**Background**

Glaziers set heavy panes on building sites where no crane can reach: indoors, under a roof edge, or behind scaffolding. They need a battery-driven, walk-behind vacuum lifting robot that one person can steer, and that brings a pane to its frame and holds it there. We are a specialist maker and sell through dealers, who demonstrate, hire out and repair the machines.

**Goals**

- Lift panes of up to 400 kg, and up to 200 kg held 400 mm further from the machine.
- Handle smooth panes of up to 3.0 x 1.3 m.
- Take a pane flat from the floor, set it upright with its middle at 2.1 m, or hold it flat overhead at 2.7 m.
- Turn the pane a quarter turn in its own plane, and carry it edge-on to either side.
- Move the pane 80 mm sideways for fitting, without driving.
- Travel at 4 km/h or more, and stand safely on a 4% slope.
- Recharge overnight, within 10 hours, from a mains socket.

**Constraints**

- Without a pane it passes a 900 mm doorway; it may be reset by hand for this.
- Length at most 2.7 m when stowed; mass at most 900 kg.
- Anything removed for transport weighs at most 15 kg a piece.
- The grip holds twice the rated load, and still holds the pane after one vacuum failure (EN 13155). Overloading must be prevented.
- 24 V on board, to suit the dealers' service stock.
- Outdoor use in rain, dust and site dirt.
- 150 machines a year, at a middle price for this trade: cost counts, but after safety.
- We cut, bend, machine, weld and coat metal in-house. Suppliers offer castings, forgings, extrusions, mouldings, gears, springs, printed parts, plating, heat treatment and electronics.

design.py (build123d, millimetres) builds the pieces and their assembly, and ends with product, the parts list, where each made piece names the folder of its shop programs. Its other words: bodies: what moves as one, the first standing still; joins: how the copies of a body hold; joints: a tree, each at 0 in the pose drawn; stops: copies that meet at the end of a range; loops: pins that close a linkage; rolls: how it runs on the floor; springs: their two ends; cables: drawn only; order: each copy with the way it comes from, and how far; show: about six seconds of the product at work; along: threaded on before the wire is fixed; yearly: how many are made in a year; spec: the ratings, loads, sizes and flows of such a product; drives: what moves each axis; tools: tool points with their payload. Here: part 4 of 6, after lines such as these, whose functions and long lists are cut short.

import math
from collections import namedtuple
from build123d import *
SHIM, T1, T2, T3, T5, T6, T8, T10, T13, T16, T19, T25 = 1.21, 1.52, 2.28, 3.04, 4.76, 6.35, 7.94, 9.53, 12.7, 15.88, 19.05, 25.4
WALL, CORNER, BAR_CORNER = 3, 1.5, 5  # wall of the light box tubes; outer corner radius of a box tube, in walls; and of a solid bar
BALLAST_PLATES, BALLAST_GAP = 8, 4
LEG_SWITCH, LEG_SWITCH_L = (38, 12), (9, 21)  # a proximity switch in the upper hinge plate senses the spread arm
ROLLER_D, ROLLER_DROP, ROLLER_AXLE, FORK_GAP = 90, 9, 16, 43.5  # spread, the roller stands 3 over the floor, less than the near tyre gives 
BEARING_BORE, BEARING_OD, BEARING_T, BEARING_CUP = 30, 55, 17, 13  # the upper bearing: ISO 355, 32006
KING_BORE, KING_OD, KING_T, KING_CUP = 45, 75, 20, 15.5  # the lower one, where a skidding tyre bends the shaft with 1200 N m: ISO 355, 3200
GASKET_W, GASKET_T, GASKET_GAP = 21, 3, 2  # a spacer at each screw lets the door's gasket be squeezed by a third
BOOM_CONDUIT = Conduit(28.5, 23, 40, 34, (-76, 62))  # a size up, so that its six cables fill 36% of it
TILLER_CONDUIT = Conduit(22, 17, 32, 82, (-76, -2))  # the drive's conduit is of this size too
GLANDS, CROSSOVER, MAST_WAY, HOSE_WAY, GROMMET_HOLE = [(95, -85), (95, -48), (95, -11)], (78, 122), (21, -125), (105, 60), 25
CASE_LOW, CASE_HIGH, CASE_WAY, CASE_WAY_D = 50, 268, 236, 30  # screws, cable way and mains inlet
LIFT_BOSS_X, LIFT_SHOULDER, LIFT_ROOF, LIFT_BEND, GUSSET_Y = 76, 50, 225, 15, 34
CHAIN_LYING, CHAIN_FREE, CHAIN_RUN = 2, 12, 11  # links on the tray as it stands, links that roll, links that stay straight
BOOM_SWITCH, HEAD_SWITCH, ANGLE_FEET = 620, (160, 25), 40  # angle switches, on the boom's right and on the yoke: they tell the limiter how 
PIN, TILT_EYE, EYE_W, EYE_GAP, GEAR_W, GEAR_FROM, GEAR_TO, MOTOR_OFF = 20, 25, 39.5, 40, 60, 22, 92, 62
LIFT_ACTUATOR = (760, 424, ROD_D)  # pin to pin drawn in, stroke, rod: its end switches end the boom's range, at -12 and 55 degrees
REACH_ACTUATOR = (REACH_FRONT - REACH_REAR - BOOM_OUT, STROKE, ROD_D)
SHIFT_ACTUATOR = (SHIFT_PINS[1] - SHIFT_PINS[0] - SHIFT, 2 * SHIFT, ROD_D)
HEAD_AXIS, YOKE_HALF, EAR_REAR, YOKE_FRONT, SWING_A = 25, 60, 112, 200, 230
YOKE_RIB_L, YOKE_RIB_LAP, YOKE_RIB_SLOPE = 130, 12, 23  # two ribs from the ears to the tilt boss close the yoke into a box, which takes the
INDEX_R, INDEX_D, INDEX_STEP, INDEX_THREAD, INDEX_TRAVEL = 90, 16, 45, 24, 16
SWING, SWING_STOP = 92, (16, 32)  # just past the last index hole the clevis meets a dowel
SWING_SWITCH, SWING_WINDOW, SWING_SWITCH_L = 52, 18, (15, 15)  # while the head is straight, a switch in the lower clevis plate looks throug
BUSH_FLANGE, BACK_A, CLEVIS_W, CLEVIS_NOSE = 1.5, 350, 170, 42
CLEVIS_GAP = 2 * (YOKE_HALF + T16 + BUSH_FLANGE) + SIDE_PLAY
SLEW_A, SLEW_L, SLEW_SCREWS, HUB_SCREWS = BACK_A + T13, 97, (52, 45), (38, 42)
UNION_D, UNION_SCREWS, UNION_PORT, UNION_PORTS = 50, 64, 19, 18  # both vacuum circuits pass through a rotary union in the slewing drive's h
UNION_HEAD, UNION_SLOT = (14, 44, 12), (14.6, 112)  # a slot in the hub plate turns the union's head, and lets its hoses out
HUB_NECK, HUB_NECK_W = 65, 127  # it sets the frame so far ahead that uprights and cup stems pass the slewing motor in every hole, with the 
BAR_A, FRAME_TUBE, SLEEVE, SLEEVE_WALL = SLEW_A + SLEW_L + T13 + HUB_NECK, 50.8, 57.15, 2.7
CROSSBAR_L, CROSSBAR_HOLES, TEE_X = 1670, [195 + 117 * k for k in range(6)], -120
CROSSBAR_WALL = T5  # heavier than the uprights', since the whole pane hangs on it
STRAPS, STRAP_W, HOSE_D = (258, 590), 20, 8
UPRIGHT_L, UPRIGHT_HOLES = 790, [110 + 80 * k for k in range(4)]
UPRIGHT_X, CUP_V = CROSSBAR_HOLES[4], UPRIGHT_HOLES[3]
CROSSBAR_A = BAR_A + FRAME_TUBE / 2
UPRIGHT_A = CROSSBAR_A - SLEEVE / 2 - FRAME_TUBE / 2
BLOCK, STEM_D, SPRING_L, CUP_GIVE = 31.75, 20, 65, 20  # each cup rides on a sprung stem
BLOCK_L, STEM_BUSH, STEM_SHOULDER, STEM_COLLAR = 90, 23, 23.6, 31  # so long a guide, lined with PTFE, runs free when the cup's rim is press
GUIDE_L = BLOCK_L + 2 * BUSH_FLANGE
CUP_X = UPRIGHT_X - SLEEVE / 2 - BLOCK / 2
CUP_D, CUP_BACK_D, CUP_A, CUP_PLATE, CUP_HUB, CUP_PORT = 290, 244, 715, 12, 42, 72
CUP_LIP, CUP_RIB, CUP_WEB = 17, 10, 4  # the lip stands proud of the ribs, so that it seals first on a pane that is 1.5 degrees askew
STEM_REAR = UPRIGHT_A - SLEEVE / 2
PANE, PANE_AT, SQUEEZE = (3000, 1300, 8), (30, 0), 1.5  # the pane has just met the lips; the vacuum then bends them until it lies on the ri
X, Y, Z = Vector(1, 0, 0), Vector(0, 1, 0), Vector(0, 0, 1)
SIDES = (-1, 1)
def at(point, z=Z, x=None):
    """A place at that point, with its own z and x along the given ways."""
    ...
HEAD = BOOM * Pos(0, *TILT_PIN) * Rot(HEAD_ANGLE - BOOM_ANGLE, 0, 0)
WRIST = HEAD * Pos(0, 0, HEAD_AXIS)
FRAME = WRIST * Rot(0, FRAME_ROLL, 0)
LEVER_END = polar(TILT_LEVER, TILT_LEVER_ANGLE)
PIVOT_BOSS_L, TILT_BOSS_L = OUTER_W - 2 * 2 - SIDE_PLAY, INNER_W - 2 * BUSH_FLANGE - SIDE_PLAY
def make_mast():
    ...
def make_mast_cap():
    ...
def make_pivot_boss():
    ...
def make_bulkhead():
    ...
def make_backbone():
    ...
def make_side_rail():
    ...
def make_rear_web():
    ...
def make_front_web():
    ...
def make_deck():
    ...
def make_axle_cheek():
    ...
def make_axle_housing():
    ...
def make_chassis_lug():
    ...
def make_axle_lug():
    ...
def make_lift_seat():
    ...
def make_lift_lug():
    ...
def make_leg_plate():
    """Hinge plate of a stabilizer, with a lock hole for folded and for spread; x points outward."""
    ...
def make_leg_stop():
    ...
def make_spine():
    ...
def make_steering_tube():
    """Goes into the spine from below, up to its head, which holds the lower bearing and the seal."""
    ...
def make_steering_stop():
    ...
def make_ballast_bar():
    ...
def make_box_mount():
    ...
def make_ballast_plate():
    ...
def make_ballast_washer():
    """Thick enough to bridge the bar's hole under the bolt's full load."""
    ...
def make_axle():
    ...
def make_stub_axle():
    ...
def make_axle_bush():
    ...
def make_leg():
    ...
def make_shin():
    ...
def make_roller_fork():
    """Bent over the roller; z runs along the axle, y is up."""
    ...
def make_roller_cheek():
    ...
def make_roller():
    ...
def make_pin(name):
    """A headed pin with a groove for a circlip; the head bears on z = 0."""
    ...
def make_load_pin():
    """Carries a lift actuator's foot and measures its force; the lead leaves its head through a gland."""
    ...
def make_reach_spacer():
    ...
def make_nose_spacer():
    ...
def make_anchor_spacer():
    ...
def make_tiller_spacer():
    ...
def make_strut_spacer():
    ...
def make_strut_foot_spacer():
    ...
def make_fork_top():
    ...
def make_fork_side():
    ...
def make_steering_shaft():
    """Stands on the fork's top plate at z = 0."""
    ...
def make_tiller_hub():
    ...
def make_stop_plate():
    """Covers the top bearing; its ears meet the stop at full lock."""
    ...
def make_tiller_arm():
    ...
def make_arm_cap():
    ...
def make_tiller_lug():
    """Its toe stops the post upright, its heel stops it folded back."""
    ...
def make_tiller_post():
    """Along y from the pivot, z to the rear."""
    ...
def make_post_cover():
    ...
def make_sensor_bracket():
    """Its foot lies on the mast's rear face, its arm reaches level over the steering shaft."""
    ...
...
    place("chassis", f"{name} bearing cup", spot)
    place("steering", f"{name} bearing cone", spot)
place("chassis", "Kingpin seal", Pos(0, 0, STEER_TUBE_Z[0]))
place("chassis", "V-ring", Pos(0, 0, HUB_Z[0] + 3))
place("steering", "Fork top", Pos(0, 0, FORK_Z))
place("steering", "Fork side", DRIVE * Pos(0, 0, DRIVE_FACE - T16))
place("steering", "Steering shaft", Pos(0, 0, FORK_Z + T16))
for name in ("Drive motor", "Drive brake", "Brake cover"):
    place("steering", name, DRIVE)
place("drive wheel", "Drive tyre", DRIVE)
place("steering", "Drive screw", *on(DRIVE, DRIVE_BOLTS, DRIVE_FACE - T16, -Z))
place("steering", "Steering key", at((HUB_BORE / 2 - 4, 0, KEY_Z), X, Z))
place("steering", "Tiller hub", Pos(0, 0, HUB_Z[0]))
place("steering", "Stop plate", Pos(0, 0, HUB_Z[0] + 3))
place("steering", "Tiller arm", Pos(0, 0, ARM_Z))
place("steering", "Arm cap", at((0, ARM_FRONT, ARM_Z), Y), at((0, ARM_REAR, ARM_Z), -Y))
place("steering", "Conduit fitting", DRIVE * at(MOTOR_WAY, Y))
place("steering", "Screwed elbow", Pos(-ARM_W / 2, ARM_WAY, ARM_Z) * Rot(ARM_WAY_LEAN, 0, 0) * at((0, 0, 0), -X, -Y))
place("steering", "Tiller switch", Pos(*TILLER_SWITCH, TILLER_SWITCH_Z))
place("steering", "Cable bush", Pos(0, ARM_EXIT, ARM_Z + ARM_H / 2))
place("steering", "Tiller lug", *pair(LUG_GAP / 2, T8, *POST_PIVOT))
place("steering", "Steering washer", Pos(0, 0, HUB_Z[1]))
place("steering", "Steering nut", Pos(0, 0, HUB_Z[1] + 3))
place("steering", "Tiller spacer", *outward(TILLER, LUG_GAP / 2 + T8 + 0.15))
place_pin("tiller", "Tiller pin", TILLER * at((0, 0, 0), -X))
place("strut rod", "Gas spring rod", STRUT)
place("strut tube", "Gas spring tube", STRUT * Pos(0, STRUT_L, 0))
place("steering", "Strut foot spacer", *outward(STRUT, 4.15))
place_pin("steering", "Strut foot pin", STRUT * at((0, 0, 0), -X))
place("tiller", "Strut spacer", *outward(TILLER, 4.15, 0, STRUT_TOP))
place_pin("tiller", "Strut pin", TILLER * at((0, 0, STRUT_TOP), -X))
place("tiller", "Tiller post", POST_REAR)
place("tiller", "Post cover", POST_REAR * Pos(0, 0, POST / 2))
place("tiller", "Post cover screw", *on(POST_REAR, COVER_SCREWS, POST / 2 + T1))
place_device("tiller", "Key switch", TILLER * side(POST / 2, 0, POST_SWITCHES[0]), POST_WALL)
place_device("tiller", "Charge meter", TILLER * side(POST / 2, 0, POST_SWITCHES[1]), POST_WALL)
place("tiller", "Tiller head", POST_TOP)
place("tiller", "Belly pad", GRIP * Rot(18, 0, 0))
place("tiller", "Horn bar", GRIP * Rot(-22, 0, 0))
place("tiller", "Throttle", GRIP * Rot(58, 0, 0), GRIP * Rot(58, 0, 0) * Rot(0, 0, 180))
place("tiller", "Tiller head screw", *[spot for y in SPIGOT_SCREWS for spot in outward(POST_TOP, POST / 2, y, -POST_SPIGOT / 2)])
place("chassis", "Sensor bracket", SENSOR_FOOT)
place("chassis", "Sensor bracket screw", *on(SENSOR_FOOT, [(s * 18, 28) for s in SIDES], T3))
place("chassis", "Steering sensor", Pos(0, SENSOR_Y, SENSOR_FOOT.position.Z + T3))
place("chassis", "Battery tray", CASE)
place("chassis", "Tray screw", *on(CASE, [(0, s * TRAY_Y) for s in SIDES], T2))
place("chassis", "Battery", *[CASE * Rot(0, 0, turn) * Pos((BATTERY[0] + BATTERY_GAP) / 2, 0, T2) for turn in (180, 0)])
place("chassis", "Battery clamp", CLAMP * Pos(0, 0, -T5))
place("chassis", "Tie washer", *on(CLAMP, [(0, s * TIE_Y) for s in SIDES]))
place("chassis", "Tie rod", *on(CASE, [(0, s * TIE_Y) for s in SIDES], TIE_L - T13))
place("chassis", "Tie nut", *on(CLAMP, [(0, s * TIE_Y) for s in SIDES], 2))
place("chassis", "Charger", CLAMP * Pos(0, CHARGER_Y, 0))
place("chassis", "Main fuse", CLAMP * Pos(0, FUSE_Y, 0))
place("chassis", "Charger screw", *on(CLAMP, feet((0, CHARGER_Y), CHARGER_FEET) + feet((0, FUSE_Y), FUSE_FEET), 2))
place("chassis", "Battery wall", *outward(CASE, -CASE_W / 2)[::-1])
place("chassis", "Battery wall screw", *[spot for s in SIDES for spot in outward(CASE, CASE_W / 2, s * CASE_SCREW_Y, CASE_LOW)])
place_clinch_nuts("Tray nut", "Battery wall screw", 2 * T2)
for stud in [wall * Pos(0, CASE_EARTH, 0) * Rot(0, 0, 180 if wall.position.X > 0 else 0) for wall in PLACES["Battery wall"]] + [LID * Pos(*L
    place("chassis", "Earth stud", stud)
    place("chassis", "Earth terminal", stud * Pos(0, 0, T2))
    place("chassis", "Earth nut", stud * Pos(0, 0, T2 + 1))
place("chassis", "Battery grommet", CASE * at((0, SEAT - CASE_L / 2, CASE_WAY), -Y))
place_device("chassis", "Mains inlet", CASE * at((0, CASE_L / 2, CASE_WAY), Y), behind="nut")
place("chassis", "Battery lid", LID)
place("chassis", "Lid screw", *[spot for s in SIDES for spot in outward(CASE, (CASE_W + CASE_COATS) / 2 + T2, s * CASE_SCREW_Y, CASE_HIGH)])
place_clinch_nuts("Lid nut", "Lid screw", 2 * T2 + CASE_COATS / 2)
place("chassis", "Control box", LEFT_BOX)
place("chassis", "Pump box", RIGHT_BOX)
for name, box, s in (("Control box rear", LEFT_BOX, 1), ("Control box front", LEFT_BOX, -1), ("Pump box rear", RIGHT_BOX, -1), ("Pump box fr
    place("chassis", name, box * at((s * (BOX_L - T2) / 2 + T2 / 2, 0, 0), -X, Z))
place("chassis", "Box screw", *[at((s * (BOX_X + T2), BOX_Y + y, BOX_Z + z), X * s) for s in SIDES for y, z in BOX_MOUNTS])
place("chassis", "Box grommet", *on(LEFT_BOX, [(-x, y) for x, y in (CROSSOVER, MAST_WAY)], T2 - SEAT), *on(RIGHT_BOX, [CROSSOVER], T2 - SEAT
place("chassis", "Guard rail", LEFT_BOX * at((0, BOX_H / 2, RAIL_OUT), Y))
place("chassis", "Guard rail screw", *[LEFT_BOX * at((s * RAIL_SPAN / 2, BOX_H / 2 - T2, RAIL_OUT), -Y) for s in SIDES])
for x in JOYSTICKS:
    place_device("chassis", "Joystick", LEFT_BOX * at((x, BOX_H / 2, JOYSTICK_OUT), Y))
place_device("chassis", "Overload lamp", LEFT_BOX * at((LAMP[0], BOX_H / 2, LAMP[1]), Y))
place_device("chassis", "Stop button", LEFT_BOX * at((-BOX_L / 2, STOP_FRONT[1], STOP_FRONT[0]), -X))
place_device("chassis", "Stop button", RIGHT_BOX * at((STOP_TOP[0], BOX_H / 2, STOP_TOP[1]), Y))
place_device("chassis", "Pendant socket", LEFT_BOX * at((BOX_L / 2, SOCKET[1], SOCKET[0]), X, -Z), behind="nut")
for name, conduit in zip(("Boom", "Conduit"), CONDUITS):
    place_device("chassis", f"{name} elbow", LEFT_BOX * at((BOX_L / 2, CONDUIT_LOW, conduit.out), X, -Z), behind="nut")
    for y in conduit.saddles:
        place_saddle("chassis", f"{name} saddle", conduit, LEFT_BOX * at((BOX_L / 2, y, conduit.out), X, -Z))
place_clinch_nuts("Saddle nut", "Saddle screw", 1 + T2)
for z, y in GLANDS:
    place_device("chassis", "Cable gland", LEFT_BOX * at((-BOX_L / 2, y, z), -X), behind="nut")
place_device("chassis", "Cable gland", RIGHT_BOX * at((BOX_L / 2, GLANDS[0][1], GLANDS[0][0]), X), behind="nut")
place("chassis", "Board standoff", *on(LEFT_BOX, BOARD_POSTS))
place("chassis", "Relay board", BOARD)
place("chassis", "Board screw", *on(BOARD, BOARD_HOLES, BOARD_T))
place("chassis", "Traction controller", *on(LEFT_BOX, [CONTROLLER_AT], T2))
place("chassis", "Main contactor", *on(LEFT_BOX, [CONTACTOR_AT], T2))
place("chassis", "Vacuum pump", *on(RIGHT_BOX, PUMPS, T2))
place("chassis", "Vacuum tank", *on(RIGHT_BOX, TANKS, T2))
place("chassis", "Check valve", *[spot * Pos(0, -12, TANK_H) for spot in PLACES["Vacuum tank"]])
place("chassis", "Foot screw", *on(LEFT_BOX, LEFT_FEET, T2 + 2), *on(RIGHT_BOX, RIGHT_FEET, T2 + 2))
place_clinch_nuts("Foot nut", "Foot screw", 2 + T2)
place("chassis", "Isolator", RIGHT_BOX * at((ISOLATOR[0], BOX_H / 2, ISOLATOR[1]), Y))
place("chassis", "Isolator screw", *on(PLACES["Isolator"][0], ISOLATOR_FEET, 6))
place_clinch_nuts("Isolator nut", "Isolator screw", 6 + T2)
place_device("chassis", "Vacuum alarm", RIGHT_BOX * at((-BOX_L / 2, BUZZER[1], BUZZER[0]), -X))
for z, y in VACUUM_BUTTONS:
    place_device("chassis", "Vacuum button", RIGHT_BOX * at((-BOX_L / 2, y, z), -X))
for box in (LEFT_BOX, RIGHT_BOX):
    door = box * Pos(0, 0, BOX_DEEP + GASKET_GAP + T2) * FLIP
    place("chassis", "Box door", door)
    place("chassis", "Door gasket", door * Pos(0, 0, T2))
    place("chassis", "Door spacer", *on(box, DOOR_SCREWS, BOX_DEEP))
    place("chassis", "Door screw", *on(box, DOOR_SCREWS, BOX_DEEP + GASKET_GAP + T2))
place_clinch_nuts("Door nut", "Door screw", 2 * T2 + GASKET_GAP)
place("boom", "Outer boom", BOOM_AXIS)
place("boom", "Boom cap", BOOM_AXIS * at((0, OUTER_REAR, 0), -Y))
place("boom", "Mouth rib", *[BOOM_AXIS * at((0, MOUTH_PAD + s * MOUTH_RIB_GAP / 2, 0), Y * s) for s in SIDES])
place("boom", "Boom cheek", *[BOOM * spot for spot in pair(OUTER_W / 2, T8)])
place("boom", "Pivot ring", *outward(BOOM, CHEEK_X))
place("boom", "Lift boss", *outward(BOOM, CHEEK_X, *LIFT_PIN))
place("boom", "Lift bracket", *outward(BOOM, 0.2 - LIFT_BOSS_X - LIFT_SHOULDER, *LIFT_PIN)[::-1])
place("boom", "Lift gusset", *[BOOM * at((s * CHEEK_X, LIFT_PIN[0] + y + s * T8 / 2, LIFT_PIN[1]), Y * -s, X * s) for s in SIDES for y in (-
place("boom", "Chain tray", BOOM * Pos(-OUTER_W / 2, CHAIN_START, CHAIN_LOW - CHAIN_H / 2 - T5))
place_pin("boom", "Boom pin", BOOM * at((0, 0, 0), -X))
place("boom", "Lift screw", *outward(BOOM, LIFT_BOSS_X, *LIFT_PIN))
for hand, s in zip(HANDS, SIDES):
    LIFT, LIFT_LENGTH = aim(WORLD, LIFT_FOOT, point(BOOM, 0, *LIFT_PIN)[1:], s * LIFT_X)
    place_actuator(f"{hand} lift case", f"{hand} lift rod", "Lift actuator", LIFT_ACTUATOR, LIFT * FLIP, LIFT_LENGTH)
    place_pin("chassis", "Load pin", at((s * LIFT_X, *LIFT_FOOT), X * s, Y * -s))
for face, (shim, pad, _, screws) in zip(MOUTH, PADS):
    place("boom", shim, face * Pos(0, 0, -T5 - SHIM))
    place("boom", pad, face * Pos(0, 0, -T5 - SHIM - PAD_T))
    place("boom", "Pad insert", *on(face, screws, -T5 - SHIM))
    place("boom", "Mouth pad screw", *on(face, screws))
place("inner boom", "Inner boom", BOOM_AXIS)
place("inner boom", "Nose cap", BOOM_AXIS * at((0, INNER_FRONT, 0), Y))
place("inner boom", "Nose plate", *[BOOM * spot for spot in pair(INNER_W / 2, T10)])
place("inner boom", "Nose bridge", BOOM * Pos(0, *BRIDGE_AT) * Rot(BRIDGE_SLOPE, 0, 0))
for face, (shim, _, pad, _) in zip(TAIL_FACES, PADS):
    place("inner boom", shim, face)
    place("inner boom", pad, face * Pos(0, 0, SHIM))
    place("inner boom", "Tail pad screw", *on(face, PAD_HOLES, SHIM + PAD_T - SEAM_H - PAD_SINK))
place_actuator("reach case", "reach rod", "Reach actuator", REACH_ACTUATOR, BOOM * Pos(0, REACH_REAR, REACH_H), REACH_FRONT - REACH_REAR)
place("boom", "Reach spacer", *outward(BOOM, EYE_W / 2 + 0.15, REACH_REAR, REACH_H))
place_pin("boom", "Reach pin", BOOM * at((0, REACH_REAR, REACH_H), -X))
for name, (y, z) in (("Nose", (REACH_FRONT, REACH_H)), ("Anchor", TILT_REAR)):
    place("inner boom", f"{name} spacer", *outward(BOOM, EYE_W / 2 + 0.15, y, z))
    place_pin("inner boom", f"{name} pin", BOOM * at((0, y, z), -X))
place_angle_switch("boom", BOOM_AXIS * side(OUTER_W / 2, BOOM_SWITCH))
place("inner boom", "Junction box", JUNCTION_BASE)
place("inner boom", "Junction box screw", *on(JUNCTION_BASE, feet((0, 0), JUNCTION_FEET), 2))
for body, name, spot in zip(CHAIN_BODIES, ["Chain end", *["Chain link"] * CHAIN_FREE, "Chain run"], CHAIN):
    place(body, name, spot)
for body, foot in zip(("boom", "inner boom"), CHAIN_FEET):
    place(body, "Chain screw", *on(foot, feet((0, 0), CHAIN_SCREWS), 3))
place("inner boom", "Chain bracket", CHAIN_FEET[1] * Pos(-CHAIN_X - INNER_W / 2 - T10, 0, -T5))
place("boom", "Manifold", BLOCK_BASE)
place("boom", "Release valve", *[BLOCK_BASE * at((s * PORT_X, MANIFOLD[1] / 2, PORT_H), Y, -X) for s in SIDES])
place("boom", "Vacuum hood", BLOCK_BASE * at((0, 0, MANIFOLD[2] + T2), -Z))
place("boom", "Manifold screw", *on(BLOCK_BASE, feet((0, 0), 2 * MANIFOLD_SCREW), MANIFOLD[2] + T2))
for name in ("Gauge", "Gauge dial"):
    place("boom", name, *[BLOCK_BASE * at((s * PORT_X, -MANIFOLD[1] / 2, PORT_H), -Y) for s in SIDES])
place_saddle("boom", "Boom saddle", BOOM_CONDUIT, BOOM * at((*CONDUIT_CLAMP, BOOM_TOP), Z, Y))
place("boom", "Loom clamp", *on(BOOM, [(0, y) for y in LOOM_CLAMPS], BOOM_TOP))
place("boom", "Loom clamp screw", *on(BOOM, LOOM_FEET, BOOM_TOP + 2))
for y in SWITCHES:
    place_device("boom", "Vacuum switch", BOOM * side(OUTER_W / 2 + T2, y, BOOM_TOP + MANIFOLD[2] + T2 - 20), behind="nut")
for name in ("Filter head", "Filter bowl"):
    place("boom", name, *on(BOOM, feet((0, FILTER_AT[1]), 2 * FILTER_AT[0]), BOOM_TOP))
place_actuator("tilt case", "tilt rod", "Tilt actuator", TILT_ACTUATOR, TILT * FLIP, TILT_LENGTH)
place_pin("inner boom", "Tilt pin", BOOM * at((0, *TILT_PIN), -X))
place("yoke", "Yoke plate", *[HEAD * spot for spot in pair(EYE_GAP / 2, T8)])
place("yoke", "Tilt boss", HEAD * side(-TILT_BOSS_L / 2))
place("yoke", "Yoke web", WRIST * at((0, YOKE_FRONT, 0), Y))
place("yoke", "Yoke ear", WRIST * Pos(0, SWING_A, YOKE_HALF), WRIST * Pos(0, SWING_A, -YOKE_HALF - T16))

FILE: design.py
place("yoke", "Yoke rib", WRIST * Pos(0, EAR_REAR, YOKE_HALF) * Rot(180 + YOKE_RIB_SLOPE, 0, 0), WRIST * Pos(0, EAR_REAR + YOKE_RIB_LAP, -YOKE_HALF) * Rot(0, 0, 180))
place("yoke", "Swing stop", *[WRIST * at((x, SWING_A + y, s * YOKE_HALF), Z * s) for s in (1, -1) for x, y in swing_stops()])
place_angle_switch("yoke", HEAD * at((-EYE_GAP / 2 - T8, *HEAD_SWITCH), -X, Z))
place("yoke", "Head bush", *outward(HEAD, TILT_BOSS_L / 2), *[WRIST * at((0, SWING_A, s * (YOKE_HALF + T16)), Z * s) for s in (1, -1)])
place_pin("yoke", "Lever pin", HEAD * at((0, *LEVER_END), -X))
place("clevis", "Clevis plate", WRIST * Pos(0, SWING_A, CLEVIS_GAP / 2), WRIST * Pos(0, SWING_A, -CLEVIS_GAP / 2 - T16))
place("clevis", "Clevis back", WRIST * at((0, BACK_A, 0), Y, -X))
place_pin("clevis", "Swing pin", WRIST * Pos(0, SWING_A, 0))
PLUNGER = WRIST * Pos(0, SWING_A + INDEX_R, CLEVIS_GAP / 2 + T16)
place("clevis", "Index plunger body", PLUNGER)
place("index pin", "Index plunger pin", PLUNGER)
place("clevis", "Swing switch", WRIST * at((0, SWING_A + SWING_SWITCH, -CLEVIS_GAP / 2 - T16), -Z))
SLEW = WRIST * at((0, SLEW_A, 0), Y, -X)
place("clevis", "Slewing drive housing", SLEW)
place("clevis", "Slewing drive motor", SLEW * at((WORM[0], 98, WORM[1]), Y))
place("clevis", "Slewing drive screw", *on(SLEW, corners(*SLEW_SCREWS), -T13, -Z))
HUB = FRAME * at((0, SLEW_A, 0), Y, -X)
place("frame", "Slewing drive ring", HUB)
UNION, UNION_END = SLEW * Pos(0, 0, -T13), HUB * Pos(0, 0, SLEW_L + (T13 - UNION_HEAD[2]) / 2)
place("clevis", "Rotary union body", UNION)
place("clevis", "Union screw", *on(UNION, feet((0, 0), UNION_SCREWS, True), -6, -Z))
place("frame", "Rotary union shaft", UNION_END)
place("frame", "Hub plate", HUB * Pos(0, 0, SLEW_L))
place("frame", "Hub screw", *on(HUB, corners(*HUB_SCREWS), SLEW_L + T13))
place("frame", "Hub neck", FRAME * Pos(0, BAR_A - HUB_NECK, 0))
place("frame", "Crossbar", FRAME * at((0, CROSSBAR_A, 0), Y, Z))
place("frame", "Crossbar plug", *outward(FRAME, CROSSBAR_L / 2, CROSSBAR_A))
place("frame", "Hose tee", *[FRAME * at((TEE_X, CROSSBAR_A, s * FRAME_TUBE / 2), Z * s, X * -s) for s in (1, -1)])
place("frame", "Hose strap", *[spot for x in STRAPS for spot in outward(FRAME, x, CROSSBAR_A)])
for s in SIDES:
    x = s * UPRIGHT_X
    place("frame", "Upright", FRAME * at((x, UPRIGHT_A, 0), Y, -X))
    place("frame", "Cross sleeve", FRAME * at((x, CROSSBAR_A, 0), Y, Z))
    place_frame_screw("Upright", FRAME * at((x, CROSSBAR_A + SLEEVE / 2, 0), -Y), SLEEVE + FRAME_TUBE)
    for j in SIDES:
        v, stem = j * CUP_V, FRAME * at((s * CUP_X, STEM_REAR - BUSH_FLANGE, j * CUP_V), Y)
        cup = FRAME * at((s * CUP_X, CUP_A - CUP_LIP, v), -Y, X * -s)
        place("frame", "Tube plug", FRAME * at((x, UPRIGHT_A, j * UPRIGHT_L / 2), Z * j))
        place("frame", "Cup sleeve", FRAME * at((x, UPRIGHT_A, v), Y, X * s))
        place("frame", "Stem block", stem * Pos(0, 0, BUSH_FLANGE))
        place("frame", "Stem bush", stem * Pos(0, 0, BUSH_FLANGE) * FLIP, stem * Pos(0, 0, BUSH_FLANGE + BLOCK_L))
        place_frame_screw("Holder", FRAME * at((x, STEM_REAR + SLEEVE, v), -Y), SLEEVE)
        place("frame", "Knob nut", FRAME * at((x + s * SLEEVE / 2, UPRIGHT_A, v), X * s))
        place("frame", "Star knob", FRAME * at((x + s * FRAME_TUBE / 2, UPRIGHT_A, v), X * s))
        place("frame", "Cup spring", stem * Pos(0, 0, GUIDE_L))
        place("cups", "Cup stem", stem)
        place("cups", "Stem washer", stem * FLIP)
        place("cups", "Stem nut", stem * FLIP * Pos(0, 0, 3))
        place("cups", "Cup back", cup)
        place("cups", "Cup seal", cup)
        place("cups", "Hose elbow", cup * Pos(CUP_PORT, 0, CUP_PLATE) * Rot(0, 0, 90 * s * j))
place("cups", "Pane", WRIST * at((PANE_AT[0], CUP_A - SQUEEZE, PANE_AT[1]), Y, -X))


if __name__ == "__main__":
    mast = make_mast()
    mast_cap = make_mast_cap()
    pivot_boss = make_pivot_boss()
    box_mount = make_box_mount()
    bulkhead = make_bulkhead()

    backbone = make_backbone()
    rear_web = make_rear_web()
    front_web = make_front_web()
    side_rail = make_side_rail()
    deck = make_deck()
    axle_cheek = make_axle_cheek()
    axle_housing = make_axle_housing()
    chassis_lug = make_chassis_lug()
    lift_seat = make_lift_seat()
    lift_lug = make_lift_lug()
    leg_plate = make_leg_plate()
    leg_stop = make_leg_stop()
    spine = make_spine()
    steering_tube = make_steering_tube()
    steering_stop = make_steering_stop()
    ballast_bar = make_ballast_bar()
    ballast_spacer = make_washer(25, 44, BALLAST_GAP)
    ballast_plate = make_ballast_plate()
    ballast_washer = make_ballast_washer()
    ballast_bolt = make_bolt(12, 35)
    pivot_bush = make_flanged_bush(30, 34, 26, 42, 2)
    mast_bush = make_cable_bush(GROMMET_HOLE, T8)
    screwed_elbow = make_screwed_elbow()
    axle_bush = make_axle_bush()
    axle_wiper = make_wiper()
    grease_nipple = make_grease_nipple()
    axle = make_axle()
    stub_axle = make_stub_axle()
    axle_lug = make_axle_lug()
    wheel_washer = make_washer(21, 37, 3)
    wheel_nut = make_lock_nut(20)
    shift_actuator_housing = make_actuator_housing()
    shift_actuator_tube = make_actuator_tube(*SHIFT_ACTUATOR)
    shift_actuator_collar = make_actuator_collar(SHIFT_ACTUATOR[2])
    shift_actuator_rod = make_actuator_rod(*SHIFT_ACTUATOR[1:])
    shift_screw = make_shoulder_screw(PIN, 40)
    front_tyre = make_tyre()
    front_rim = make_rim()
    leg_piece = make_leg()
    shin_piece = make_shin()
    roller_fork = make_roller_fork()
    roller_cheek = make_roller_cheek()
    roller_nut = make_weld_nut(12, 19, 10)
    roller_screw = make_shoulder_screw(ROLLER_AXLE, 50)
    roller = make_roller()
    lock_pin = make_lock_pin()
    leg_pin = make_pin("Leg pin")
    leg_pin_shim = make_shim_ring(20)
    leg_pin_circlip = make_circlip(20)
    stabilizer_switch = make_proximity_switch(*LEG_SWITCH_L)
    steering_bearing_cup = make_bearing_cup(BEARING_OD, BEARING_CUP)
    steering_bearing_cone = make_bearing_cone(BEARING_BORE, BEARING_OD, BEARING_T, BEARING_CUP)
    kingpin_bearing_cup = make_bearing_cup(KING_OD, KING_CUP)
    kingpin_bearing_cone = make_bearing_cone(KING_BORE, KING_OD, KING_T, KING_CUP)
    kingpin_seal = make_kingpin_seal()
    v_ring = make_v_ring()
    fork_top = make_fork_top()
    fork_side = make_fork_side()
    steering_shaft = make_steering_shaft()
    drive_motor = make_drive_motor()
    drive_brake = make_drive_brake()
    brake_cover = make_brake_cover()
    drive_tyre = make_drive_tyre()
    drive_screw = make_cap_screw(8, 30)
    load_limiter = make_load_limiter()
    limiter_screw = make_cap_screw(6, 16)
    steering_key = make_key()
    tiller_hub = make_tiller_hub()
    stop_plate = make_stop_plate()
    tiller_arm = make_tiller_arm()
    arm_cap = make_arm_cap()
    conduit_fitting = make_conduit_fitting()
    cable_bush = make_cable_bush(14, T5)
    tiller_switch = make_tiller_switch()
    tiller_lug = make_tiller_lug()
    steering_washer = make_washer(21, 37, 3)
    steering_nut = make_lock_nut(20)
    tiller_spacer = make_tiller_spacer()
    tiller_pin = make_pin("Tiller pin")
    tiller_pin_circlip = make_circlip(12)
    gas_spring_rod = make_strut_rod()
    gas_spring_tube = make_strut_tube()
    strut_foot_spacer = make_strut_foot_spacer()
    strut_foot_pin = make_pin("Strut foot pin")
    strut_foot_pin_circlip = make_circlip(8)
    strut_spacer = make_strut_spacer()
    strut_pin = make_pin("Strut pin")
    strut_pin_circlip = make_circlip(8)
    tiller_post = make_tiller_post()
    post_cover = make_post_cover()
    post_cover_screw = make_button_screw(4, 6)
    key_switch = make_key_switch()
    key_switch_block = make_device_block(32)
    charge_meter = make_charge_meter()
    charge_meter_block = make_device_block(25)
    tiller_head = make_tiller_head()
    belly_pad = make_belly_pad()
    horn_bar = make_horn_bar()
    throttle = make_throttle()
    tiller_head_screw = make_button_screw(6, 16)
    sensor_bracket = make_sensor_bracket()
    sensor_bracket_screw = make_cap_screw(6, 12)
    steering_sensor = make_proximity_switch(38, 28)
    battery_tray = make_battery_tray()
    tray_screw = make_cap_screw(8, 12)
    battery = make_battery()
    battery_clamp = make_battery_clamp()
    tie_washer = make_washer(8.4, 24, 2)
    tie_rod = make_tie_rod()
    tie_nut = make_lock_nut(8)
    charger = make_charger()
    main_fuse = make_fuse_holder()
    charger_screw = make_button_screw(4, 6)
    battery_wall = make_battery_wall()
    battery_wall_screw = make_button_screw(5, 8)
    tray_nut = make_clinch_nut(5, 8.7)
    earth_stud = make_earth_stud()
    earth_terminal = make_ring_terminal()
    earth_nut = make_lock_nut(5)
    battery_grommet = make_grommet(CASE_WAY_D)
    mains_inlet = make_mains_inlet()
    mains_inlet_nut = make_gland_nut(CASE_WAY_D)
    battery_lid = make_battery_lid()
    lid_screw = make_button_screw(5, 8)
    lid_nut = make_clinch_nut(5, 8.7)
    control_box = make_control_box()
    pump_box = make_pump_box()
    control_box_rear = make_control_box_rear()
    control_box_front = make_control_box_front()
    pump_box_rear = make_pump_box_rear()
    pump_box_front = make_pump_box_front()
    box_screw = make_cap_screw(8, 16)
    box_grommet = make_grommet(GROMMET_HOLE)
    guard_rail = make_guard_rail()
    guard_rail_screw = make_cap_screw(5, 12)
    joystick = make_joystick()
    joystick_block = make_device_block(40)
    overload_lamp = make_lamp()
    overload_lamp_block = make_device_block(20)
    stop_button = make_stop_button()
    stop_button_block = make_device_block(45)
    pendant_socket = make_pendant_socket()
    pendant_socket_nut = make_gland_nut()
    conduit_elbow = make_box_elbow(TILLER_CONDUIT)
    conduit_elbow_nut = make_gland_nut(TILLER_CONDUIT.thread)
    boom_elbow = make_box_elbow(BOOM_CONDUIT)
    boom_elbow_nut = make_gland_nut(BOOM_CONDUIT.thread)
    cable_gland = make_gland()
    cable_gland_nut = make_gland_nut()
    conduit_saddle = make_saddle(TILLER_CONDUIT)
    boom_saddle = make_saddle(BOOM_CONDUIT)
    saddle_screw = make_button_screw(4, 6)
    saddle_nut = make_clinch_nut(4, 7.9)
    board_standoff = make_standoff()
    relay_board = make_relay_board()
    board_screw = make_button_screw(4, 8)
    traction_controller = make_traction_controller()
    main_contactor = make_contactor()
    vacuum_pump = make_pump()
    vacuum_tank = make_tank()
    check_valve = make_check_valve()
    foot_screw = make_button_screw(4, 8)
    foot_nut = make_clinch_nut(4, 7.9)
    isolator = make_isolator()
    isolator_screw = make_button_screw(4, 12)
    isolator_nut = make_clinch_nut(4, 7.9)
    vacuum_alarm = make_buzzer()
    vacuum_alarm_block = make_device_block(20)
    vacuum_button = make_vacuum_button()
    vacuum_button_block = make_device_block(28)
    box_door = make_box_door()
    door_gasket = make_door_gasket()
    door_spacer = make_washer(5.3, 10, GASKET_GAP)
    door_screw = make_button_screw(5, 10)
    door_nut = make_clinch_nut(5, 8.7)
    outer_boom = make_outer_boom()
    boom_cap = make_boom_cap()
    mouth_rib = make_mouth_rib()
    boom_cheek = make_boom_cheek()
    pivot_ring = make_pivot_ring()
    lift_boss = make_lift_boss()
    lift_bracket = make_lift_bracket()
    lift_gusset = make_lift_gusset()
    chain_tray = make_chain_tray()
    boom_pin = make_pin("Boom pin")
    boom_pin_shim = make_shim_ring(30)
    boom_pin_circlip = make_circlip(30)
    keeper_screw = make_cap_screw(6, 8)
    lift_screw = make_shoulder_screw(PIN, LIFT_SHOULDER)
    lift_actuator_housing = make_actuator_housing()
    lift_actuator_tube = make_actuator_tube(*LIFT_ACTUATOR)
    lift_actuator_collar = make_actuator_collar(LIFT_ACTUATOR[2])
    lift_actuator_rod = make_actuator_rod(*LIFT_ACTUATOR[1:])
    load_pin = make_load_pin()
    load_pin_shim = make_shim_ring(20)
    load_pin_circlip = make_circlip(20)
    pad_shim = make_pad_shim()
    side_shim = make_side_shim()
    mouth_pad = make_mouth_pad()
    side_mouth_pad = make_side_mouth_pad()
    pad_insert = make_pad_insert()
    mouth_pad_screw = make_button_screw(5, 10)
    inner_boom = make_inner_boom()
    nose_cap = make_nose_cap()
    nose_plate = make_nose_plate()
    nose_bridge = make_nose_bridge()
    tail_pad = make_tail_pad()
    side_tail_pad = make_side_tail_pad()
    tail_pad_screw = make_countersunk_screw()
    reach_actuator_housing = make_actuator_housing()
    reach_actuator_tube = make_actuator_tube(*REACH_ACTUATOR)
    reach_actuator_collar = make_actuator_collar(REACH_ACTUATOR[2])
    reach_actuator_rod = make_actuator_rod(*REACH_ACTUATOR[1:])
    reach_spacer = make_reach_spacer()
    reach_pin = make_pin("Reach pin")
    reach_pin_shim = make_shim_ring(20)
    reach_pin_circlip = make_circlip(20)
    nose_spacer = make_nose_spacer()
    nose_pin = make_pin("Nose pin")
    nose_pin_shim = make_shim_ring(20)
    nose_pin_circlip = make_circlip(20)
    anchor_spacer = make_anchor_spacer()
    anchor_pin = make_pin("Anchor pin")
    anchor_pin_shim = make_shim_ring(25)
    anchor_pin_circlip = make_circlip(25)
    angle_switch = make_angle_switch()
    angle_switch_screw = make_button_screw(4, 6)
    junction_box = make_junction_box()
    junction_box_screw = make_button_screw(4, 8)
    chain_end = make_chain_links(screwed=1)
    chain_link = make_chain_links()
    chain_run = make_chain_links(CHAIN_RUN, screwed=-1)
    chain_screw = make_button_screw(5, 8)
    chain_bracket = make_chain_bracket()
    manifold = make_manifold()
    release_valve = make_release_valve()
    vacuum_hood = make_vacuum_hood()
    manifold_screw = make_cap_screw(5, 55)
    gauge = make_gauge()
    gauge_dial = make_gauge_dial()
    loom_clamp = make_loom_clamp()
    loom_clamp_screw = make_button_screw(4, 6)
    vacuum_switch = make_vacuum_switch()
    vacuum_switch_nut = make_switch_nut()
    filter_head = make_filter_head()
    filter_bowl = make_filter_bowl()
    tilt_actuator_housing = make_tilt_housing()
    tilt_actuator_tube = make_tilt_barrel()
    tilt_actuator_collar = make_tilt_gland()
    tilt_actuator_rod = make_tilt_rod()
    tilt_pin = make_pin("Tilt pin")
    tilt_pin_shim = make_shim_ring(25)
    tilt_pin_circlip = make_circlip(25)
    yoke_plate = make_yoke_plate()
    tilt_boss = make_tilt_boss()
    yoke_web = make_yoke_web()
    yoke_ear = make_yoke_ear()
    yoke_rib = make_yoke_rib()
    swing_stop = make_dowel(*SWING_STOP)
    head_bush = make_flanged_bush(25, 28, 16.5, 35, BUSH_FLANGE)
    lever_pin = make_pin("Lever pin")
    lever_pin_shim = make_shim_ring(25)
    lever_pin_circlip = make_circlip(25)
    clevis_plate = make_clevis_plate()
    clevis_back = make_clevis_back()
    swing_pin = make_pin("Swing pin")
    swing_pin_shim = make_shim_ring(25)
    swing_pin_circlip = make_circlip(25)
    index_plunger_body = make_plunger_body()
    index_plunger_pin = make_plunger_pin()
    swing_switch = make_proximity_switch(*SWING_SWITCH_L)
    slewing_drive_housing = make_slew_housing()
    slewing_drive_motor = make_slew_motor()
    slewing_drive_screw = make_cap_screw(10, 30)
    slewing_drive_ring = make_slew_ring()
    rotary_union_body = make_union_body()
    rotary_union_shaft = make_union_shaft()
    union_screw = make_cap_screw(5, 16)
    hub_plate = make_hub_plate()
    hub_screw = make_cap_screw(10, 30)
    hub_neck = make_hub_neck()
    crossbar = make_crossbar()
    crossbar_plug = make_tube_plug(FRAME_TUBE, CROSSBAR_WALL)
    tube_plug = make_tube_plug(FRAME_TUBE, WALL)
    hose_tee = make_hose_tee()
    hose_strap = make_hose_strap()
    upright = make_upright()
    cross_sleeve = make_cross_sleeve()
    upright_screw = make_shoulder_screw(10, 110)
    frame_head_washer = make_washer(10.5, 20, 2)
    frame_washer = make_washer(8.4, 16, 1.6)
    frame_nut = make_lock_nut(8)
    cup_sleeve = make_cup_sleeve()
    stem_block = make_stem_block()
    stem_bush = make_flanged_bush(STEM_D, STEM_BUSH, 16.5, 30, BUSH_FLANGE)
    holder_screw = make_shoulder_screw(10, 60)
    knob_nut = make_weld_nut(6, 11, 5)
    star_knob = make_star_knob()
    cup_spring = make_cup_spring()
    cup_stem = make_cup_stem()
    stem_washer = make_washer(17, 30, 3)
    stem_nut = make_lock_nut(16)
    cup_back = make_cup_back()
    cup_seal = make_cup_seal()
    hose_elbow = make_hose_elbow()
    pane = make_pane()

    assembly = Compound(children=[
        PLACES["Mast"][0] * mast,  # Mast-1
        PLACES["Mast cap"][0] * mast_cap,  # Mast cap-1
        PLACES["Pivot boss"][0] * pivot_boss,  # Pivot boss-1
        *[spot * box_mount for spot in PLACES["Box mount"]],  # Box mount
        PLACES["Bulkhead"][0] * bulkhead,  # Bulkhead-1
        PLACES["Backbone"][0] * backbone,  # Backbone-1
        *[spot * rear_web for spot in PLACES["Rear web"]],  # Rear web
        PLACES["Front web"][0] * front_web,  # Front web-1
        *[spot * side_rail for spot in PLACES["Side rail"]],  # Side rail
        PLACES["Deck"][0] * deck,  # Deck-1
        *[spot * axle_cheek for spot in PLACES["Axle cheek"]],  # Axle cheek
        *[spot * axle_housing for spot in PLACES["Axle housing"]],  # Axle housing
        PLACES["Chassis lug"][0] * chassis_lug,  # Chassis lug-1
        PLACES["Lift seat"][0] * lift_seat,  # Lift seat-1
        *[spot * lift_lug for spot in PLACES["Lift lug"]],  # Lift lug
        *[spot * leg_plate for spot in PLACES["Leg plate"]],  # Leg plate
        *[spot * leg_stop for spot in PLACES["Leg stop"]],  # Leg stop
        PLACES["Spine"][0] * spine,  # Spine-1
        PLACES["Steering tube"][0] * steering_tube,  # Steering tube-1
        PLACES["Steering stop"][0] * steering_stop,  # Steering stop-1
        *[spot * ballast_bar for spot in PLACES["Ballast bar"]],  # Ballast bar
        *[spot * ballast_spacer for spot in PLACES["Ballast spacer"]],  # Ballast spacer
        *[spot * ballast_plate for spot in PLACES["Ballast plate"]],  # Ballast plate
        *[spot * ballast_washer for spot in PLACES["Ballast washer"]],  # Ballast washer
        *[spot * ballast_bolt for spot in PLACES["Ballast bolt"]],  # Ballast bolt
        *[spot * pivot_bush for spot in PLACES["Pivot bush"]],  # Pivot bush
        PLACES["Mast bush"][0] * mast_bush,  # Mast bush-1
        PLACES["Screwed elbow"][0] * screwed_elbow,  # Screwed elbow-1
        *[spot * axle_bush for spot in PLACES["Axle bush"]],  # Axle bush
        *[spot * axle_wiper for spot in PLACES["Axle wiper"]],  # Axle wiper
        *[spot * grease_nipple for spot in PLACES["Grease nipple"]],  # Grease nipple
        PLACES["Axle"][0] * axle,  # Axle-1
        *[spot * stub_axle for spot in PLACES["Stub axle"]],  # Stub axle
        PLACES["Axle lug"][0] * axle_lug,  # Axle lug-1
        *[spot * wheel_washer for spot in PLACES["Wheel washer"]],  # Wheel washer
        *[spot * wheel_nut for spot in PLACES["Wheel nut"]],  # Wheel nut
        PLACES["Shift actuator housing"][0] * shift_actuator_housing,  # Shift actuator housing-1
        PLACES["Shift actuator tube"][0] * shift_actuator_tube,  # Shift actuator tube-1
        PLACES["Shift actuator collar"][0] * shift_actuator_collar,  # Shift actuator collar-1
        PLACES["Shift actuator rod"][0] * shift_actuator_rod,  # Shift actuator rod-1
        *[spot * shift_screw for spot in PLACES["Shift screw"]],  # Shift screw
        *[spot * front_tyre for spot in PLACES["Front tyre"]],  # Front tyre
        *[spot * front_rim for spot in PLACES["Front rim"]],  # Front rim
        *[spot * leg_piece for spot in PLACES["Leg"]],  # Leg
        *[spot * shin_piece for spot in PLACES["Shin"]],  # Shin
        *[spot * roller_fork for spot in PLACES["Roller fork"]],  # Roller fork
        *[spot * roller_cheek for spot in PLACES["Roller cheek"]],  # Roller cheek
        *[spot * roller_nut for spot in PLACES["Roller nut"]],  # Roller nut
        *[spot * roller_screw for spot in PLACES["Roller screw"]],  # Roller screw
        *[spot * roller for spot in PLACES["Roller"]],  # Roller
        *[spot * lock_pin for spot in PLACES["Lock pin"]],  # Lock pin
        *[spot * leg_pin for spot in PLACES["Leg pin"]],  # Leg pin
        *[spot * leg_pin_shim for spot in PLACES["Leg pin shim"]],  # Leg pin shim
        *[spot * leg_pin_circlip for spot in PLACES["Leg pin circlip"]],  # Leg pin circlip
        *[spot * stabilizer_switch for spot in PLACES["Stabilizer switch"]],  # Stabilizer switch
        PLACES["Steering bearing cup"][0] * steering_bearing_cup,  # Steering bearing cup-1
        PLACES["Steering bearing cone"][0] * steering_bearing_cone,  # Steering bearing cone-1
        PLACES["Kingpin bearing cup"][0] * kingpin_bearing_cup,  # Kingpin bearing cup-1
        PLACES["Kingpin bearing cone"][0] * kingpin_bearing_cone,  # Kingpin bearing cone-1
        PLACES["Kingpin seal"][0] * kingpin_seal,  # Kingpin seal-1
        PLACES["V-ring"][0] * v_ring,  # V-ring-1
        PLACES["Fork top"][0] * fork_top,  # Fork top-1
        PLACES["Fork side"][0] * fork_side,  # Fork side-1
        PLACES["Steering shaft"][0] * steering_shaft,  # Steering shaft-1
        PLACES["Drive motor"][0] * drive_motor,  # Drive motor-1
        PLACES["Drive brake"][0] * drive_brake,  # Drive brake-1
        PLACES["Brake cover"][0] * brake_cover,  # Brake cover-1
        PLACES["Drive tyre"][0] * drive_tyre,  # Drive tyre-1
        *[spot * drive_screw for spot in PLACES["Drive screw"]],  # Drive screw
        PLACES["Load limiter"][0] * load_limiter,  # Load limiter-1
        *[spot * limiter_screw for spot in PLACES["Limiter screw"]],  # Limiter screw
        PLACES["Steering key"][0] * steering_key,  # Steering key-1
        PLACES["Tiller hub"][0] * tiller_hub,  # Tiller hub-1
        PLACES["Stop plate"][0] * stop_plate,  # Stop plate-1
        PLACES["Tiller arm"][0] * tiller_arm,  # Tiller arm-1
        *[spot * arm_cap for spot in PLACES["Arm cap"]],  # Arm cap
        *[spot * conduit_fitting for spot in PLACES["Conduit fitting"]],  # Conduit fitting
        PLACES["Cable bush"][0] * cable_bush,  # Cable bush-1
        PLACES["Tiller switch"][0] * tiller_switch,  # Tiller switch-1
        *[spot * tiller_lug for spot in PLACES["Tiller lug"]],  # Tiller lug
        PLACES["Steering washer"][0] * steering_washer,  # Steering washer-1
        PLACES["Steering nut"][0] * steering_nut,  # Steering nut-1
        *[spot * tiller_spacer for spot in PLACES["Tiller spacer"]],  # Tiller spacer
        PLACES["Tiller pin"][0] * tiller_pin,  # Tiller pin-1
        PLACES["Tiller pin circlip"][0] * tiller_pin_circlip,  # Tiller pin circlip-1
        PLACES["Gas spring rod"][0] * gas_spring_rod,  # Gas spring rod-1
        PLACES["Gas spring tube"][0] * gas_spring_tube,  # Gas spring tube-1
        *[spot * strut_foot_spacer for spot in PLACES["Strut foot spacer"]],  # Strut foot spacer
        PLACES["Strut foot pin"][0] * strut_foot_pin,  # Strut foot pin-1
        PLACES["Strut foot pin circlip"][0] * strut_foot_pin_circlip,  # Strut foot pin circlip-1
        *[spot * strut_spacer for spot in PLACES["Strut spacer"]],  # Strut spacer
        PLACES["Strut pin"][0] * strut_pin,  # Strut pin-1
        PLACES["Strut pin circlip"][0] * strut_pin_circlip,  # Strut pin circlip-1
        PLACES["Tiller post"][0] * tiller_post,  # Tiller post-1
        PLACES["Post cover"][0] * post_cover,  # Post cover-1
        *[spot * post_cover_screw for spot in PLACES["Post cover screw"]],  # Post cover screw
        PLACES["Key switch"][0] * key_switch,  # Key switch-1
        PLACES["Key switch block"][0] * key_switch_block,  # Key switch block-1
        PLACES["Charge meter"][0] * charge_meter,  # Charge meter-1
        PLACES["Charge meter block"][0] * charge_meter_block,  # Charge meter block-1
        PLACES["Tiller head"][0] * tiller_head,  # Tiller head-1
        PLACES["Belly pad"][0] * belly_pad,  # Belly pad-1
        PLACES["Horn bar"][0] * horn_bar,  # Horn bar-1
        *[spot * throttle for spot in PLACES["Throttle"]],  # Throttle
        *[spot * tiller_head_screw for spot in PLACES["Tiller head screw"]],  # Tiller head screw
        PLACES["Sensor bracket"][0] * sensor_bracket,  # Sensor bracket-1
        *[spot * sensor_bracket_screw for spot in PLACES["Sensor bracket screw"]],  # Sensor bracket screw
        PLACES["Steering sensor"][0] * steering_sensor,  # Steering sensor-1
        PLACES["Battery tray"][0] * battery_tray,  # Battery tray-1
        *[spot * tray_screw for spot in PLACES["Tray screw"]],  # Tray screw
        *[spot * battery for spot in PLACES["Battery"]],  # Battery
        PLACES["Battery clamp"][0] * battery_clamp,  # Battery clamp-1
        *[spot * tie_washer for spot in PLACES["Tie washer"]],  # Tie washer
        *[spot * tie_rod for spot in PLACES["Tie rod"]],  # Tie rod
        *[spot * tie_nut for spot in PLACES["Tie nut"]],  # Tie nut
        PLACES["Charger"][0] * charger,  # Charger-1
        PLACES["Main fuse"][0] * main_fuse,  # Main fuse-1
        *[spot * charger_screw for spot in PLACES["Charger screw"]],  # Charger screw
        *[spot * battery_wall for spot in PLACES["Battery wall"]],  # Battery wall
        *[spot * battery_wall_screw for spot in PLACES["Battery wall screw"]],  # Battery wall screw
        *[spot * tray_nut for spot in PLACES["Tray nut"]],  # Tray nut
        *[spot * earth_stud for spot in PLACES["Earth stud"]],  # Earth stud
        *[spot * earth_terminal for spot in PLACES["Earth terminal"]],  # Earth terminal
        *[spot * earth_nut for spot in PLACES["Earth nut"]],  # Earth nut
        PLACES["Battery grommet"][0] * battery_grommet,  # Battery grommet-1
        PLACES["Mains inlet"][0] * mains_inlet,  # Mains inlet-1
        PLACES["Mains inlet nut"][0] * mains_inlet_nut,  # Mains inlet nut-1
        PLACES["Battery lid"][0] * battery_lid,  # Battery lid-1
        *[spot * lid_screw for spot in PLACES["Lid screw"]],  # Lid screw
        *[spot * lid_nut for spot in PLACES["Lid nut"]],  # Lid nut
        PLACES["Control box"][0] * control_box,  # Control box-1
        PLACES["Pump box"][0] * pump_box,  # Pump box-1
        PLACES["Control box rear"][0] * control_box_rear,  # Control box rear-1
        PLACES["Control box front"][0] * control_box_front,  # Control box front-1
        PLACES["Pump box rear"][0] * pump_box_rear,  # Pump box rear-1
        PLACES["Pump box front"][0] * pump_box_front,  # Pump box front-1
        *[spot * box_screw for spot in PLACES["Box screw"]],  # Box screw
        *[spot * box_grommet for spot in PLACES["Box grommet"]],  # Box grommet
        PLACES["Guard rail"][0] * guard_rail,  # Guard rail-1
        *[spot * guard_rail_screw for spot in PLACES["Guard rail screw"]],  # Guard rail screw
        *[spot * joystick for spot in PLACES["Joystick"]],  # Joystick
        *[spot * joystick_block for spot in PLACES["Joystick block"]],  # Joystick block
        PLACES["Overload lamp"][0] * overload_lamp,  # Overload lamp-1
        PLACES["Overload lamp block"][0] * overload_lamp_block,  # Overload lamp block-1
        *[spot * stop_button for spot in PLACES["Stop button"]],  # Stop button
        *[spot * stop_button_block for spot in PLACES["Stop button block"]],  # Stop button block
        PLACES["Pendant socket"][0] * pendant_socket,  # Pendant socket-1
        PLACES["Pendant socket nut"][0] * pendant_socket_nut,  # Pendant socket nut-1
        PLACES["Conduit elbow"][0] * conduit_elbow,  # Conduit elbow-1
        PLACES["Conduit elbow nut"][0] * conduit_elbow_nut,  # Conduit elbow nut-1
        PLACES["Boom elbow"][0] * boom_elbow,  # Boom elbow-1
        PLACES["Boom elbow nut"][0] * boom_elbow_nut,  # Boom elbow nut-1
        *[spot * cable_gland for spot in PLACES["Cable gland"]],  # Cable gland
        *[spot * cable_gland_nut for spot in PLACES["Cable gland nut"]],  # Cable gland nut
        *[spot * conduit_saddle for spot in PLACES["Conduit saddle"]],  # Conduit saddle
        *[spot * boom_saddle for spot in PLACES["Boom saddle"]],  # Boom saddle
        *[spot * saddle_screw for spot in PLACES["Saddle screw"]],  # Saddle screw
        *[spot * saddle_nut for spot in PLACES["Saddle nut"]],  # Saddle nut
        *[spot * board_standoff for spot in PLACES["Board standoff"]],  # Board standoff
        PLACES["Relay board"][0] * relay_board,  # Relay board-1
        *[spot * board_screw for spot in PLACES["Board screw"]],  # Board screw
        PLACES["Traction controller"][0] * traction_controller,  # Traction controller-1
        PLACES["Main contactor"][0] * main_contactor,  # Main contactor-1
        *[spot * vacuum_pump for spot in PLACES["Vacuum pump"]],  # Vacuum pump
        *[spot * vacuum_tank for spot in PLACES["Vacuum tank"]],  # Vacuum tank
        *[spot * check_valve for spot in PLACES["Check valve"]],  # Check valve
        *[spot * foot_screw for spot in PLACES["Foot screw"]],  # Foot screw
        *[spot * foot_nut for spot in PLACES["Foot nut"]],  # Foot nut
        PLACES["Isolator"][0] * isolator,  # Isolator-1
        *[spot * isolator_screw for spot in PLACES["Isolator screw"]],  # Isolator screw
        *[spot * isolator_nut for spot in PLACES["Isolator nut"]],  # Isolator nut
        PLACES["Vacuum alarm"][0] * vacuum_alarm,  # Vacuum alarm-1
        PLACES["Vacuum alarm block"][0] * vacuum_alarm_block,  # Vacuum alarm block-1
        *[spot * vacuum_button for spot in PLACES["Vacuum button"]],  # Vacuum button
        *[spot * vacuum_button_block for spot in PLACES["Vacuum button block"]],  # Vacuum button block
        *[spot * box_door for spot in PLACES["Box door"]],  # Box door
        *[spot * door_gasket for spot in PLACES["Door gasket"]],  # Door gasket
        *[spot * door_spacer for spot in PLACES["Door spacer"]],  # Door spacer
        *[spot * door_screw for spot in PLACES["Door screw"]],  # Door screw
        *[spot * door_nut for spot in PLACES["Door nut"]],  # Door nut
        PLACES["Outer boom"][0] * outer_boom,  # Outer boom-1
        PLACES["Boom cap"][0] * boom_cap,  # Boom cap-1
        *[spot * mouth_rib for spot in PLACES["Mouth rib"]],  # Mouth rib
        *[spot * boom_cheek for spot in PLACES["Boom cheek"]],  # Boom cheek
        *[spot * pivot_ring for spot in PLACES["Pivot ring"]],  # Pivot ring
        *[spot * lift_boss for spot in PLACES["Lift boss"]],  # Lift boss
        *[spot * lift_bracket for spot in PLACES["Lift bracket"]],  # Lift bracket
        *[spot * lift_gusset for spot in PLACES["Lift gusset"]],  # Lift gusset
        PLACES["Chain tray"][0] * chain_tray,  # Chain tray-1
        PLACES["Boom pin"][0] * boom_pin,  # Boom pin-1
        PLACES["Boom pin shim"][0] * boom_pin_shim,  # Boom pin shim-1
        PLACES["Boom pin circlip"][0] * boom_pin_circlip,  # Boom pin circlip-1
        *[spot * keeper_screw for spot in PLACES["Keeper screw"]],  # Keeper screw
        *[spot * lift_screw for spot in PLACES["Lift screw"]],  # Lift screw
        *[spot * lift_actuator_housing for spot in PLACES["Lift actuator housing"]],  # Lift actuator housing
        *[spot * lift_actuator_tube for spot in PLACES["Lift actuator tube"]],  # Lift actuator tube
        *[spot * lift_actuator_collar for spot in PLACES["Lift actuator collar"]],  # Lift actuator collar
        *[spot * lift_actuator_rod for spot in PLACES["Lift actuator rod"]],  # Lift actuator rod
        *[spot * load_pin for spot in PLACES["Load pin"]],  # Load pin
        *[spot * load_pin_shim for spot in PLACES["Load pin shim"]],  # Load pin shim
        *[spot * load_pin_circlip for spot in PLACES["Load pin circlip"]],  # Load pin circlip
        *[spot * pad_shim for spot in PLACES["Pad shim"]],  # Pad shim
        *[spot * side_shim for spot in PLACES["Side shim"]],  # Side shim
        *[spot * mouth_pad for spot in PLACES["Mouth pad"]],  # Mouth pad
        *[spot * side_mouth_pad for spot in PLACES["Side mouth pad"]],  # Side mouth pad
        *[spot * pad_insert for spot in PLACES["Pad insert"]],  # Pad insert
        *[spot * mouth_pad_screw for spot in PLACES["Mouth pad screw"]],  # Mouth pad screw
        PLACES["Inner boom"][0] * inner_boom,  # Inner boom-1
        PLACES["Nose cap"][0] * nose_cap,  # Nose cap-1
        *[spot * nose_plate for spot in PLACES["Nose plate"]],  # Nose plate
        PLACES["Nose bridge"][0] * nose_bridge,  # Nose bridge-1
        *[spot * tail_pad for spot in PLACES["Tail pad"]],  # Tail pad
        *[spot * side_tail_pad for spot in PLACES["Side tail pad"]],  # Side tail pad
        *[spot * tail_pad_screw for spot in PLACES["Tail pad screw"]],  # Tail pad screw
        PLACES["Reach actuator housing"][0] * reach_actuator_housing,  # Reach actuator housing-1
        PLACES["Reach actuator tube"][0] * reach_actuator_tube,  # Reach actuator tube-1
        PLACES["Reach actuator collar"][0] * reach_actuator_collar,  # Reach actuator collar-1

        PLACES["Reach actuator rod"][0] * reach_actuator_rod,  # Reach actuator rod-1
        *[spot * reach_spacer for spot in PLACES["Reach spacer"]],  # Reach spacer
        PLACES["Reach pin"][0] * reach_pin,  # Reach pin-1
        PLACES["Reach pin shim"][0] * reach_pin_shim,  # Reach pin shim-1
        PLACES["Reach pin circlip"][0] * reach_pin_circlip,  # Reach pin circlip-1
        *[spot * nose_spacer for spot in PLACES["Nose spacer"]],  # Nose spacer
        PLACES["Nose pin"][0] * nose_pin,  # Nose pin-1
        PLACES["Nose pin shim"][0] * nose_pin_shim,  # Nose pin shim-1
        PLACES["Nose pin circlip"][0] * nose_pin_circlip,  # Nose pin circlip-1
        *[spot * anchor_spacer for spot in PLACES["Anchor spacer"]],  # Anchor spacer
        PLACES["Anchor pin"][0] * anchor_pin,  # Anchor pin-1
        PLACES["Anchor pin shim"][0] * anchor_pin_shim,  # Anchor pin shim-1
        PLACES["Anchor pin circlip"][0] * anchor_pin_circlip,  # Anchor pin circlip-1
        *[spot * angle_switch for spot in PLACES["Angle switch"]],  # Angle switch
        *[spot * angle_switch_screw for spot in PLACES["Angle switch screw"]],  # Angle switch screw
        PLACES["Junction box"][0] * junction_box,  # Junction box-1
        *[spot * junction_box_screw for spot in PLACES["Junction box screw"]],  # Junction box screw
        PLACES["Chain end"][0] * chain_end,  # Chain end-1
        *[spot * chain_link for spot in PLACES["Chain link"]],  # Chain link
        PLACES["Chain run"][0] * chain_run,  # Chain run-1
        *[spot * chain_screw for spot in PLACES["Chain screw"]],  # Chain screw
        PLACES["Chain bracket"][0] * chain_bracket,  # Chain bracket-1
        PLACES["Manifold"][0] * manifold,  # Manifold-1
        *[spot * release_valve for spot in PLACES["Release valve"]],  # Release valve
        PLACES["Vacuum hood"][0] * vacuum_hood,  # Vacuum hood-1
        *[spot * manifold_screw for spot in PLACES["Manifold screw"]],  # Manifold screw
        *[spot * gauge for spot in PLACES["Gauge"]],  # Gauge
        *[spot * gauge_dial for spot in PLACES["Gauge dial"]],  # Gauge dial
        *[spot * loom_clamp for spot in PLACES["Loom clamp"]],  # Loom clamp
        *[spot * loom_clamp_screw for spot in PLACES["Loom clamp screw"]],  # Loom clamp screw
        *[spot * vacuum_switch for spot in PLACES["Vacuum switch"]],  # Vacuum switch
        *[spot * vacuum_switch_nut for spot in PLACES["Vacuum switch nut"]],  # Vacuum switch nut
        *[spot * filter_head for spot in PLACES["Filter head"]],  # Filter head
        *[spot * filter_bowl for spot in PLACES["Filter bowl"]],  # Filter bowl
        PLACES["Tilt actuator housing"][0] * tilt_actuator_housing,  # Tilt actuator housing-1
        PLACES["Tilt actuator tube"][0] * tilt_actuator_tube,  # Tilt actuator tube-1
        PLACES["Tilt actuator collar"][0] * tilt_actuator_collar,  # Tilt actuator collar-1
        PLACES["Tilt actuator rod"][0] * tilt_actuator_rod,  # Tilt actuator rod-1
        PLACES["Tilt pin"][0] * tilt_pin,  # Tilt pin-1
        PLACES["Tilt pin shim"][0] * tilt_pin_shim,  # Tilt pin shim-1
        PLACES["Tilt pin circlip"][0] * tilt_pin_circlip,  # Tilt pin circlip-1
        *[spot * yoke_plate for spot in PLACES["Yoke plate"]],  # Yoke plate
        PLACES["Tilt boss"][0] * tilt_boss,  # Tilt boss-1
        PLACES["Yoke web"][0] * yoke_web,  # Yoke web-1
        *[spot * yoke_ear for spot in PLACES["Yoke ear"]],  # Yoke ear
        *[spot * yoke_rib for spot in PLACES["Yoke rib"]],  # Yoke rib
        *[spot * swing_stop for spot in PLACES["Swing stop"]],  # Swing stop
